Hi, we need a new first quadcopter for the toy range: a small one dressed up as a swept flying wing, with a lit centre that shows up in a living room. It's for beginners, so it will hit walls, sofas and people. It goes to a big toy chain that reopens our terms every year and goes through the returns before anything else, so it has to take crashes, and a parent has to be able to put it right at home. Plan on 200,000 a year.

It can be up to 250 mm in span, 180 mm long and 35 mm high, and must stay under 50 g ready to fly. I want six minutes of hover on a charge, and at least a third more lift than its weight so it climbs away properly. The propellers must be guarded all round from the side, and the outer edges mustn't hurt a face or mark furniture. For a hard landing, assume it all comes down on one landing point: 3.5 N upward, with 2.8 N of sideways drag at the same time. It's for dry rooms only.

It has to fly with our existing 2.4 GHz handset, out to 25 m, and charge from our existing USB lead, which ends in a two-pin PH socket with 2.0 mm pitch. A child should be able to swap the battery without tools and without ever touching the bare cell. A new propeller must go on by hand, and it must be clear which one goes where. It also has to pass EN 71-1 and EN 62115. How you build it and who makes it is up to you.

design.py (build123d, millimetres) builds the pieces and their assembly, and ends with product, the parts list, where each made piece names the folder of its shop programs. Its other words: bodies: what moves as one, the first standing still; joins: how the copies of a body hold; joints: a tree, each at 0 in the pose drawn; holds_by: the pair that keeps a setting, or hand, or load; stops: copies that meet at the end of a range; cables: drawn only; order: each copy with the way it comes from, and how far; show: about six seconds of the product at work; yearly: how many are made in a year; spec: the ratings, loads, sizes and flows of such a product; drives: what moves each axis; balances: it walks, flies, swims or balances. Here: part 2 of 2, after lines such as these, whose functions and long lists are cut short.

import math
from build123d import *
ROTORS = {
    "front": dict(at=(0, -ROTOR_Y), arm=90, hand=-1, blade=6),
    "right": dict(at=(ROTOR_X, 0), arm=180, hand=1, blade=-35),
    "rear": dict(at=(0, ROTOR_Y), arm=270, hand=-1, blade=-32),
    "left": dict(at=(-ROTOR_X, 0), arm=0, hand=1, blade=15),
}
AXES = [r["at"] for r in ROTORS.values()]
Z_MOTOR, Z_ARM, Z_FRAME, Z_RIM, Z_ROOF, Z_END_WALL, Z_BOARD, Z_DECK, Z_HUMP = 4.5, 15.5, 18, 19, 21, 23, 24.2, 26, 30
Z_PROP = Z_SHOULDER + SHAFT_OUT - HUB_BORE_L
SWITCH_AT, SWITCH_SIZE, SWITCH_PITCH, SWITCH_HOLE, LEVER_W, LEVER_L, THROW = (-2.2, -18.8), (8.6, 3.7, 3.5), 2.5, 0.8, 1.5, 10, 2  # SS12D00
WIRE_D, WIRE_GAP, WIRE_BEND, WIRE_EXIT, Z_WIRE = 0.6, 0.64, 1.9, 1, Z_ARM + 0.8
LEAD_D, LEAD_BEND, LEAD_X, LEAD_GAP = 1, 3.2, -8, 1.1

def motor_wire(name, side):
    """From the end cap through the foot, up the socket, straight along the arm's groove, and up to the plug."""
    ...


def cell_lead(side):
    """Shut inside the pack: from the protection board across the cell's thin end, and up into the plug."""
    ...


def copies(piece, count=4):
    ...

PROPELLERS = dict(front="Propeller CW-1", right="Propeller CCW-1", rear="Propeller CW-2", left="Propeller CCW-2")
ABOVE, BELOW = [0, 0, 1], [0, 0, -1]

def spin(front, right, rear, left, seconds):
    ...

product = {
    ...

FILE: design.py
    "joins": [
        ["Wing-1", "Frame-1", "press"],
        *[[copy, "Frame-1", "press"] for copy in copies("Motor can")],
        *[[a, b, "press"] for a, b in zip(copies("Foot"), copies("Motor can"))],
        *[[copy, "Frame-1", "snap"] for copy in copies("Foot")],
        *[[a, b, "press"] for a, b in zip(PROPELLERS.values(), copies("Motor rotor"))],
        *[[copy, "Flight board-1", "solder"] for copy in (*copies("Lamp"), *copies("Motor socket"), "Cell socket-1", "Switch-1", "Aerial-1")],
        *[[a, b, "press"] for a, b in zip((*copies("Motor plug"), "Cell plug-1"), (*copies("Motor socket"), "Cell socket-1"))],  # friction locks that a hand undoes
        ["Cell lid-1", "Belly cover-1", "weld"],
        ["Cell lid-1", "Frame-1", "snap"],
        *[[copy, "Cell-1", "glue"] for copy in copies("Cell pad", 2)],  # self-adhesive foam, squeezed against the pack's flat floor and lid
        ["Foam pad-1", "Light panel-1", "glue"],  # self-adhesive; its bare face lies on the barometer's vent
    ],
    "joints": [
        *[{"name": f"{name} rotor", "type": "hinge", "on": "airframe", "moves": f"{name} rotor", "at": [*r["at"], Z_PROP], "axis": [0, 0, r["hand"]]} for name, r in ROTORS.items()],
        {"name": "power", "type": "slide", "on": "airframe", "moves": "switch lever", "at": [*SWITCH_AT, Z_BOARD - 2], "axis": [1, 0, 0], "range": [0, THROW], "holds_by": ["Switch lever-1", "Switch-1"]},
    ],
    "stops": [{"joint": "power", "at": at, "between": ["Switch lever-1", "Switch-1"]} for at in (0, THROW)],
    # Direct drive, 0.56 mN m an ampere less 0.06 A of friction: rated at 0.9 A, peak at the board's limit of 1.5 A.
    # In hover a propeller takes 0.3 mN m at 27,500 rpm and lifts 0.085 N. With all four at 1 A it turns 36,000 rpm and lifts 0.15 N:
    # 1.8 times the weight, until the cell is down to 3.5 V.
    "drives": [{"joint": f"{name} rotor", "by": [a, b], "rated": 0.00047, "peak": 0.0008, "speed": 45000 * 6, "brake": False} for name, a, b in zip(ROTORS, copies("Motor can"), copies("Motor rotor"))],
    "balances": True,
    # CELL: the cell, 3.7 V, 2.4 A in hover and 4 A at most, by the red lead inside the pack to J1.1 (right) and the black to J1.2. Its own protection board
    # guards it against a short, overcharge, deep discharge and heat. The pack is pulled out, and charged on a USB lead with the same socket.
    # VBAT: CELL behind the 5 A fuse F1, on one inner plane; the other is the return.
    # VSW: VBAT behind the slide switch SW1, 30 mA; it feeds the regulator and the divider that senses the cell.
    # +3V0: the regulator U5, 3.0 V, 30 mA; it feeds processor U1, motion sensor U2, radio U3 and barometer U4, all on the board.
    # Front, right, rear and left motor: 0.6 A in hover, from VBAT through the 2.5 A sockets J2 to J5 and the transistors Q1 to Q4,
    # each by its own pair of wires: red and blue turn clockwise, white and black anticlockwise. Red and white go to pin 1, VBAT; blue and black to pin 2, the drain.
    # The processor reads each motor's current in every pulse, across the shunts R15 to R18. It holds one motor to 1.5 A, at start too,
    # and all four to 4 A. A jammed motor stays at that limit with a short pulse; after 0.2 s of it all four are stopped.
    # Lamps D5 to D8: 10 mA each from VBAT, switched by Q5. The aerial is soldered to J6. There are no brakes and no encoders.
    # SW1 carries no motor current: with it off the processor has no supply, and the gate resistors hold all four drives off.
    "cables": [
        *[{"d": WIRE_D, "finish": f"{colour} plastic", "through": motor_wire(name, side)}
          for name, r in ROTORS.items() for side, colour in zip((-1, 1), ("red", "blue") if r["hand"] < 0 else ("white", "black"))],
        *[{"d": LEAD_D, "finish": f"{colour} rubber", "through": cell_lead(side)} for side, colour in ((1, "red"), (-1, "black"))],
    ],
    "order": [
        {"put": ["Frame-1"]},
        *[step for name, a, b, foot_copy in zip(ROTORS, copies("Motor can"), copies("Motor rotor"), copies("Foot")) for step in (
            {"group": f"{name} motor", "steps": [{"put": [a, b]}, {"put": [foot_copy], "from": BELOW, "travel": 8}]},
            {"put": [f"@{name} motor"], "from": BELOW, "travel": 24})],
        {"group": "electronics", "steps": [
            {"put": ["Flight board-1"]},
            {"put": [*copies("Motor socket"), "Cell socket-1"], "from": BELOW, "travel": 8},
            {"put": ["Switch-1", "Switch lever-1"], "from": BELOW, "travel": 8},
            {"put": ["Aerial-1"], "from": BELOW, "travel": 10},
            {"put": copies("Lamp"), "from": ABOVE, "travel": 8},
        ]},
        {"put": ["@electronics"], "from": ABOVE, "travel": 20},
        {"put": ["Wing-1"], "from": ABOVE, "travel": 20},
        {"put": ["Canopy-1"], "from": ABOVE, "travel": 10},
        {"group": "panel", "steps": [{"put": ["Light panel-1"]}, {"put": ["Foam pad-1"], "from": BELOW, "travel": 8}]},
        {"put": ["@panel"], "from": ABOVE, "travel": 10},
        {"put": copies("Screw"), "from": BELOW, "travel": 15},
        {"put": copies("Motor plug"), "from": BELOW, "travel": 15},
        {"group": "cell", "steps": [{"put": ["Cell-1"]}, {"put": ["Cell pad-1"], "from": BELOW, "travel": 8}, {"put": ["Cell pad-2"], "from": ABOVE, "travel": 8}]},
        {"group": "pack", "steps": [
            {"put": ["Belly cover-1"]},
            {"put": ["@cell"], "from": ABOVE, "travel": 15},
            {"put": ["Cell plug-1"], "from": ABOVE, "travel": 8},
            {"put": ["Cell lid-1"], "from": ABOVE, "travel": 15},
        ]},
        {"put": ["@pack"], "from": BELOW, "travel": 26},
        {"put": list(PROPELLERS.values()), "from": ABOVE, "travel": 10},
    ],
    "show": [
        {"light": True, "seconds": 0.5},
        spin(1, 1, 1, 1, 0.8), spin(5, 5, 5, 5, 1.2), spin(7, 8, 9, 8, 1), spin(10, 10, 12, 12, 1), spin(14, 12, 16, 14, 1), spin(15, 13, 17, 15, 0.7),
        {"move": {"power": THROW}, "light": False, "seconds": 0.4},
    ],
    # The loads are hard landings, ten times the weight on one motor: straight, and with its foot dragging across the arm.
    "spec": {"grams": 31, "size": [220, 164, 30.3], "volts": 3.7, "watts": 9, "run_hours": 0.1,
             "loads": [*[{"on": copy, "newtons": 3.5, "way": ABOVE} for copy in copies("Motor can", 2)],
                       *[{"on": copy, "newtons": 4.5, "at": [*at, Z_MOTOR], "way": way} for copy, at, way in zip(copies("Motor can"), AXES, ([0.62, 0, 0.78], [0, 0.62, 0.78]))]]},
}
